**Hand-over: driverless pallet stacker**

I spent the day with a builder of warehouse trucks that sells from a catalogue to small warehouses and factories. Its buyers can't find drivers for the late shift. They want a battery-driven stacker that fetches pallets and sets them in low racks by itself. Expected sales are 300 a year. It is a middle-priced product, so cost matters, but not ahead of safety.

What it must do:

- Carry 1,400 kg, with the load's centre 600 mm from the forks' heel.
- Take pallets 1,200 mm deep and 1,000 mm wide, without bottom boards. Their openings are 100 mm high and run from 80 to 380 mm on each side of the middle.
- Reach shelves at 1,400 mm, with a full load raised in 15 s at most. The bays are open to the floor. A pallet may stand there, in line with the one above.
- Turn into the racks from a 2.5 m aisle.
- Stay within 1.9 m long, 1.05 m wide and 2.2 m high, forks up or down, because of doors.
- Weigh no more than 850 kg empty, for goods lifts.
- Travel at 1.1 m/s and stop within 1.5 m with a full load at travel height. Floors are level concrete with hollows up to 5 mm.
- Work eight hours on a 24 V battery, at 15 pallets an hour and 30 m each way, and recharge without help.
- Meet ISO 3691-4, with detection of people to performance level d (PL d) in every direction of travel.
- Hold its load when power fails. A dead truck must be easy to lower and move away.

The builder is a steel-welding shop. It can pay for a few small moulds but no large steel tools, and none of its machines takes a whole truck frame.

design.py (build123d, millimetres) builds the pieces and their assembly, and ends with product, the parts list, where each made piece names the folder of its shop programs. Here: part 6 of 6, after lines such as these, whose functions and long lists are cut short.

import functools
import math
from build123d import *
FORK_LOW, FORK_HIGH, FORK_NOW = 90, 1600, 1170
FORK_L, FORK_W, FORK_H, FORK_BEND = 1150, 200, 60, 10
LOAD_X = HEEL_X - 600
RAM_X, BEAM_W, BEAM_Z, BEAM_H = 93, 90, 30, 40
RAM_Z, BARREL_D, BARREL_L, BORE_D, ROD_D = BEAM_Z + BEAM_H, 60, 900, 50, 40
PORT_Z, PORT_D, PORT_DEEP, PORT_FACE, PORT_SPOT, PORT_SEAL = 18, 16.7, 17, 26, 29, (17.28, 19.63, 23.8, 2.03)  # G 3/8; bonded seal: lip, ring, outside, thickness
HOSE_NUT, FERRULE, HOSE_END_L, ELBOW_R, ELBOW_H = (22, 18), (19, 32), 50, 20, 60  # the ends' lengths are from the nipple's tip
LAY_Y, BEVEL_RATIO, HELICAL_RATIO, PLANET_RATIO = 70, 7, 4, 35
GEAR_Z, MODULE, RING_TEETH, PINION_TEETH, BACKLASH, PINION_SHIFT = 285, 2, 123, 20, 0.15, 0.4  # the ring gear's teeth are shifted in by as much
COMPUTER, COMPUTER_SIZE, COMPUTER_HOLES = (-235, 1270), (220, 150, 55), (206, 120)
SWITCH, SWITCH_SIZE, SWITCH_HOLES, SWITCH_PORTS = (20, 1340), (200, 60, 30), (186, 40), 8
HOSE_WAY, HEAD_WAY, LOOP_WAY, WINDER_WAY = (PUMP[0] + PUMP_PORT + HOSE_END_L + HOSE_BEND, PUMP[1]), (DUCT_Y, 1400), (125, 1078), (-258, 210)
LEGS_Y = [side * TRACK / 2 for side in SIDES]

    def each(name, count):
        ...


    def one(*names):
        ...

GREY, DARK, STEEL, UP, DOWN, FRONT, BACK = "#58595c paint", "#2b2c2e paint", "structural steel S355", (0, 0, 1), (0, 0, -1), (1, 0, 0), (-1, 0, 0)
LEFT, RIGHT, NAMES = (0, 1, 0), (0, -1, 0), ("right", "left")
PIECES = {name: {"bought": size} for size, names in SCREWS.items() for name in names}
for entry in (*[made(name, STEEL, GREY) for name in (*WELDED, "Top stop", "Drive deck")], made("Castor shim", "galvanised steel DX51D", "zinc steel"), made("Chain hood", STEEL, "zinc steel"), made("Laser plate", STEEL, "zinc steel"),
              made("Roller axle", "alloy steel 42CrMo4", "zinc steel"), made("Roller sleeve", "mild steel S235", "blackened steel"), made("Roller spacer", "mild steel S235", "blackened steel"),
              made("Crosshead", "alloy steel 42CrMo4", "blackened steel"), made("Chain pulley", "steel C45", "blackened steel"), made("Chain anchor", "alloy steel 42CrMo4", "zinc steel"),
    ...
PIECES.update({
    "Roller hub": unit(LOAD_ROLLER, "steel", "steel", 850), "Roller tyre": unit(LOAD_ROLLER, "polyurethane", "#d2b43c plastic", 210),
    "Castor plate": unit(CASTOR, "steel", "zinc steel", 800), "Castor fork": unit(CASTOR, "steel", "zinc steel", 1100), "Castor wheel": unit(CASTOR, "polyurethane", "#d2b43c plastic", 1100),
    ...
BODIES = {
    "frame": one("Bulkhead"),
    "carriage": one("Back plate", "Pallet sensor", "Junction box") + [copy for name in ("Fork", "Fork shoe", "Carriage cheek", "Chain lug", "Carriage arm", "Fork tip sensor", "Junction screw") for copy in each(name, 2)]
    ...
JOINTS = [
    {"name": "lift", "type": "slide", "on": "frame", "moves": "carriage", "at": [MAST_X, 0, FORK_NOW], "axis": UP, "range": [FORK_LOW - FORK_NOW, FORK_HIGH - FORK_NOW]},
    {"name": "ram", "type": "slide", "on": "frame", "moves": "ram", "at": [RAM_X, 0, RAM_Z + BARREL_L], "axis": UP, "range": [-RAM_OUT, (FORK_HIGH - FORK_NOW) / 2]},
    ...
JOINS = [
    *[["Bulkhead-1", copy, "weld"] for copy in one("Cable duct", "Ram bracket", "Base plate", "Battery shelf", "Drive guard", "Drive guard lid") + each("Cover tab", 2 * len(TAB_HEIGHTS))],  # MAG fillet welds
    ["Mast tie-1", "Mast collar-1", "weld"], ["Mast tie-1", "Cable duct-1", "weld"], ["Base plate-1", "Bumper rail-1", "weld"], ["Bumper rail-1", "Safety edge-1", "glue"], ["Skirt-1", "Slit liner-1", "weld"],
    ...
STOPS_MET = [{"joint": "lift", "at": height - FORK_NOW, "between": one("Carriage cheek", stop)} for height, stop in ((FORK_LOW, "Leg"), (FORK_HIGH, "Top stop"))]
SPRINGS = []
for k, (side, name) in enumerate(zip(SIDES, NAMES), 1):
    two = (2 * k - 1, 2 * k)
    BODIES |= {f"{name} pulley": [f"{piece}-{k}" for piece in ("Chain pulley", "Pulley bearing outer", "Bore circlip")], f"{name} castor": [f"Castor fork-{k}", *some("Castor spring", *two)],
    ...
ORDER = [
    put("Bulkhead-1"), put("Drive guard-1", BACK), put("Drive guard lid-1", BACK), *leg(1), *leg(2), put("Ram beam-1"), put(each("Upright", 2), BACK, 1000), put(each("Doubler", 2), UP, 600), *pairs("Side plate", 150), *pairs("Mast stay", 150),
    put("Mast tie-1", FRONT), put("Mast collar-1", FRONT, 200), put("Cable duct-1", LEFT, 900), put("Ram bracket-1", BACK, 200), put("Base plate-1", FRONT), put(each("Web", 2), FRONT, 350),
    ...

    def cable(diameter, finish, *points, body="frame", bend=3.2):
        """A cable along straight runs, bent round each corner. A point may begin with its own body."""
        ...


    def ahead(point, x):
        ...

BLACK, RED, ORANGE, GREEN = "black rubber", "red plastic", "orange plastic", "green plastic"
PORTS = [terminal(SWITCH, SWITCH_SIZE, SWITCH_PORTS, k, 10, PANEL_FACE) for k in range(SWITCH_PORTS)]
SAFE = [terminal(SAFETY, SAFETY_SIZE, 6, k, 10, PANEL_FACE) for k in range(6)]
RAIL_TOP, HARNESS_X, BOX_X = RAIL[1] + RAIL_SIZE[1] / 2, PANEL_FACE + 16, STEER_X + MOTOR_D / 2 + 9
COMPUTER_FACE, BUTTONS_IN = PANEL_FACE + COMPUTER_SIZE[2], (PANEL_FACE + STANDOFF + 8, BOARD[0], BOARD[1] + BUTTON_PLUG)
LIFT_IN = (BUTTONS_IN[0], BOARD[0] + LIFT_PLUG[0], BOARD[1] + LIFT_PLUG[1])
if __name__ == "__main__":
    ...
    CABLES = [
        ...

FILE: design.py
        cable(5, BLACK, (HARNESS_X, -100, RAIL_TOP), (HARNESS_X, -100, SWITCH[1]), (HARNESS_X, SWITCH[0] - 88, SWITCH[1])),
        cable(6, GREEN, (COMPUTER_FACE, COMPUTER[0] + 78, COMPUTER[1] + 30), (290, COMPUTER[0] + 78, COMPUTER[1] + 30), (290, PORTS[1][1], COMPUTER[1] + 30), ahead(PORTS[1], 290), PORTS[1]),
        cable(4, "yellow plastic", SAFE[5], ahead(SAFE[5], 294), (294, SAFE[5][1], LIFT_IN[2]), ahead(LIFT_IN, 294), LIFT_IN),  # the lift's supply, through the safety relays
        cable(6, GREEN, SAFE[0], ahead(SAFE[0], 305), ahead(PORTS[7], 305), PORTS[7]),
    ]

    product = {
        "name": "Driverless pallet stacker, 1.4 t",
        "yearly": 300,
        "pieces": PIECES,
        "bodies": BODIES,
        "joins": JOINS,
        "joints": JOINTS,
        "stops": STOPS_MET,
        "springs": SPRINGS,
        "couples": [
            {"follows": "ram", "drive": "lift", "ratio": 0.5, "cable": True},
            {"follows": "pinion", "drive": "steering", "ratio": -RING_TEETH / PINION_TEETH, "between": one("Steering pinion", "Ring gear")},
            {"follows": "steering rotor", "drive": "pinion", "ratio": PLANET_RATIO, "between": one("Steering sun", "Steering shaft"), "unit": True},
            {"follows": "layshaft", "drive": "traction", "ratio": BEVEL_RATIO, "between": one("Gearbox layshaft", "Gearbox output"), "unit": True},
            {"follows": "traction rotor", "drive": "layshaft", "ratio": -HELICAL_RATIO, "between": one("Gearbox input", "Gearbox layshaft"), "unit": True},
        ],
        "drives": [
            {"joint": "traction", "by": one("Traction stator", "Traction rotor"), "rated": 125, "peak": 310, "speed": 640, "brake": True},  # 5 N m x 28 x 0.9; 1.29 m/s
            {"joint": "steering", "by": one("Steering stator", "Steering rotor"), "rated": 230, "peak": 560, "speed": 84},  # 1.27 N m x 215.25 x 0.85
            {"joint": "lift", "by": one("Ram barrel", "Ram rod"), "rated": 15500, "peak": 16800, "speed": 115, "brake": True},  # 166 and 180 bar on a 50 mm piston, halved by the chains, less 5% of friction; the "brake" is the check and lowering valves
        ],
        "tools": [{"on": "Fork-1", "at": [LOAD_X, 0, FORK_NOW], "payload_kg": 1400}],
        "carries": [{"on": each("Fork", 2), "newtons": 13730}],
        "rolls": {"along": FRONT, "wheels": [["traction", "Wheel tyre-1"], *[[f"{name} {wheel}", f"{piece}-{k}"] for k, name in enumerate(NAMES, 1) for wheel, piece in (("roller", "Roller tyre"), ("castor wheel", "Castor wheel"))]]},
        "cables": CABLES,
        "order": ORDER,
        "show": [{"move": {"lift": FORK_LOW + 10 - FORK_NOW}, "seconds": 1.5}, {"move": {"roll": -700}, "seconds": 1}, {"move": {"lift": FORK_HIGH - FORK_NOW}, "seconds": 2}, {"move": {"roll": 0, "lift": 0}, "seconds": 1},
                 {"move": {"steering": 90}, "seconds": 0.8}, {"move": {"steering": 0}, "seconds": 0.7}],
        "spec": {"size": [1693, 950, 1974], "grams": 705000, "volts": 24, "run_hours": 8,
                 "flows": [{"of": "hydraulic oil", "bar": 180, "in": [RAM_X, HOSE_WAY[0], RAM_Z + PORT_Z + ELBOW_H - 1], "out": [RAM_X, 0, RAM_Z + 60], "bore": 6}],
                 "loads": [{"on": f"Fork-{k}", "newtons": 6865, "way": DOWN, "at": [LOAD_X, y + FORK_W / 3, FORK_NOW]} for k, y in enumerate(LEGS_Y, 1)]},
    }
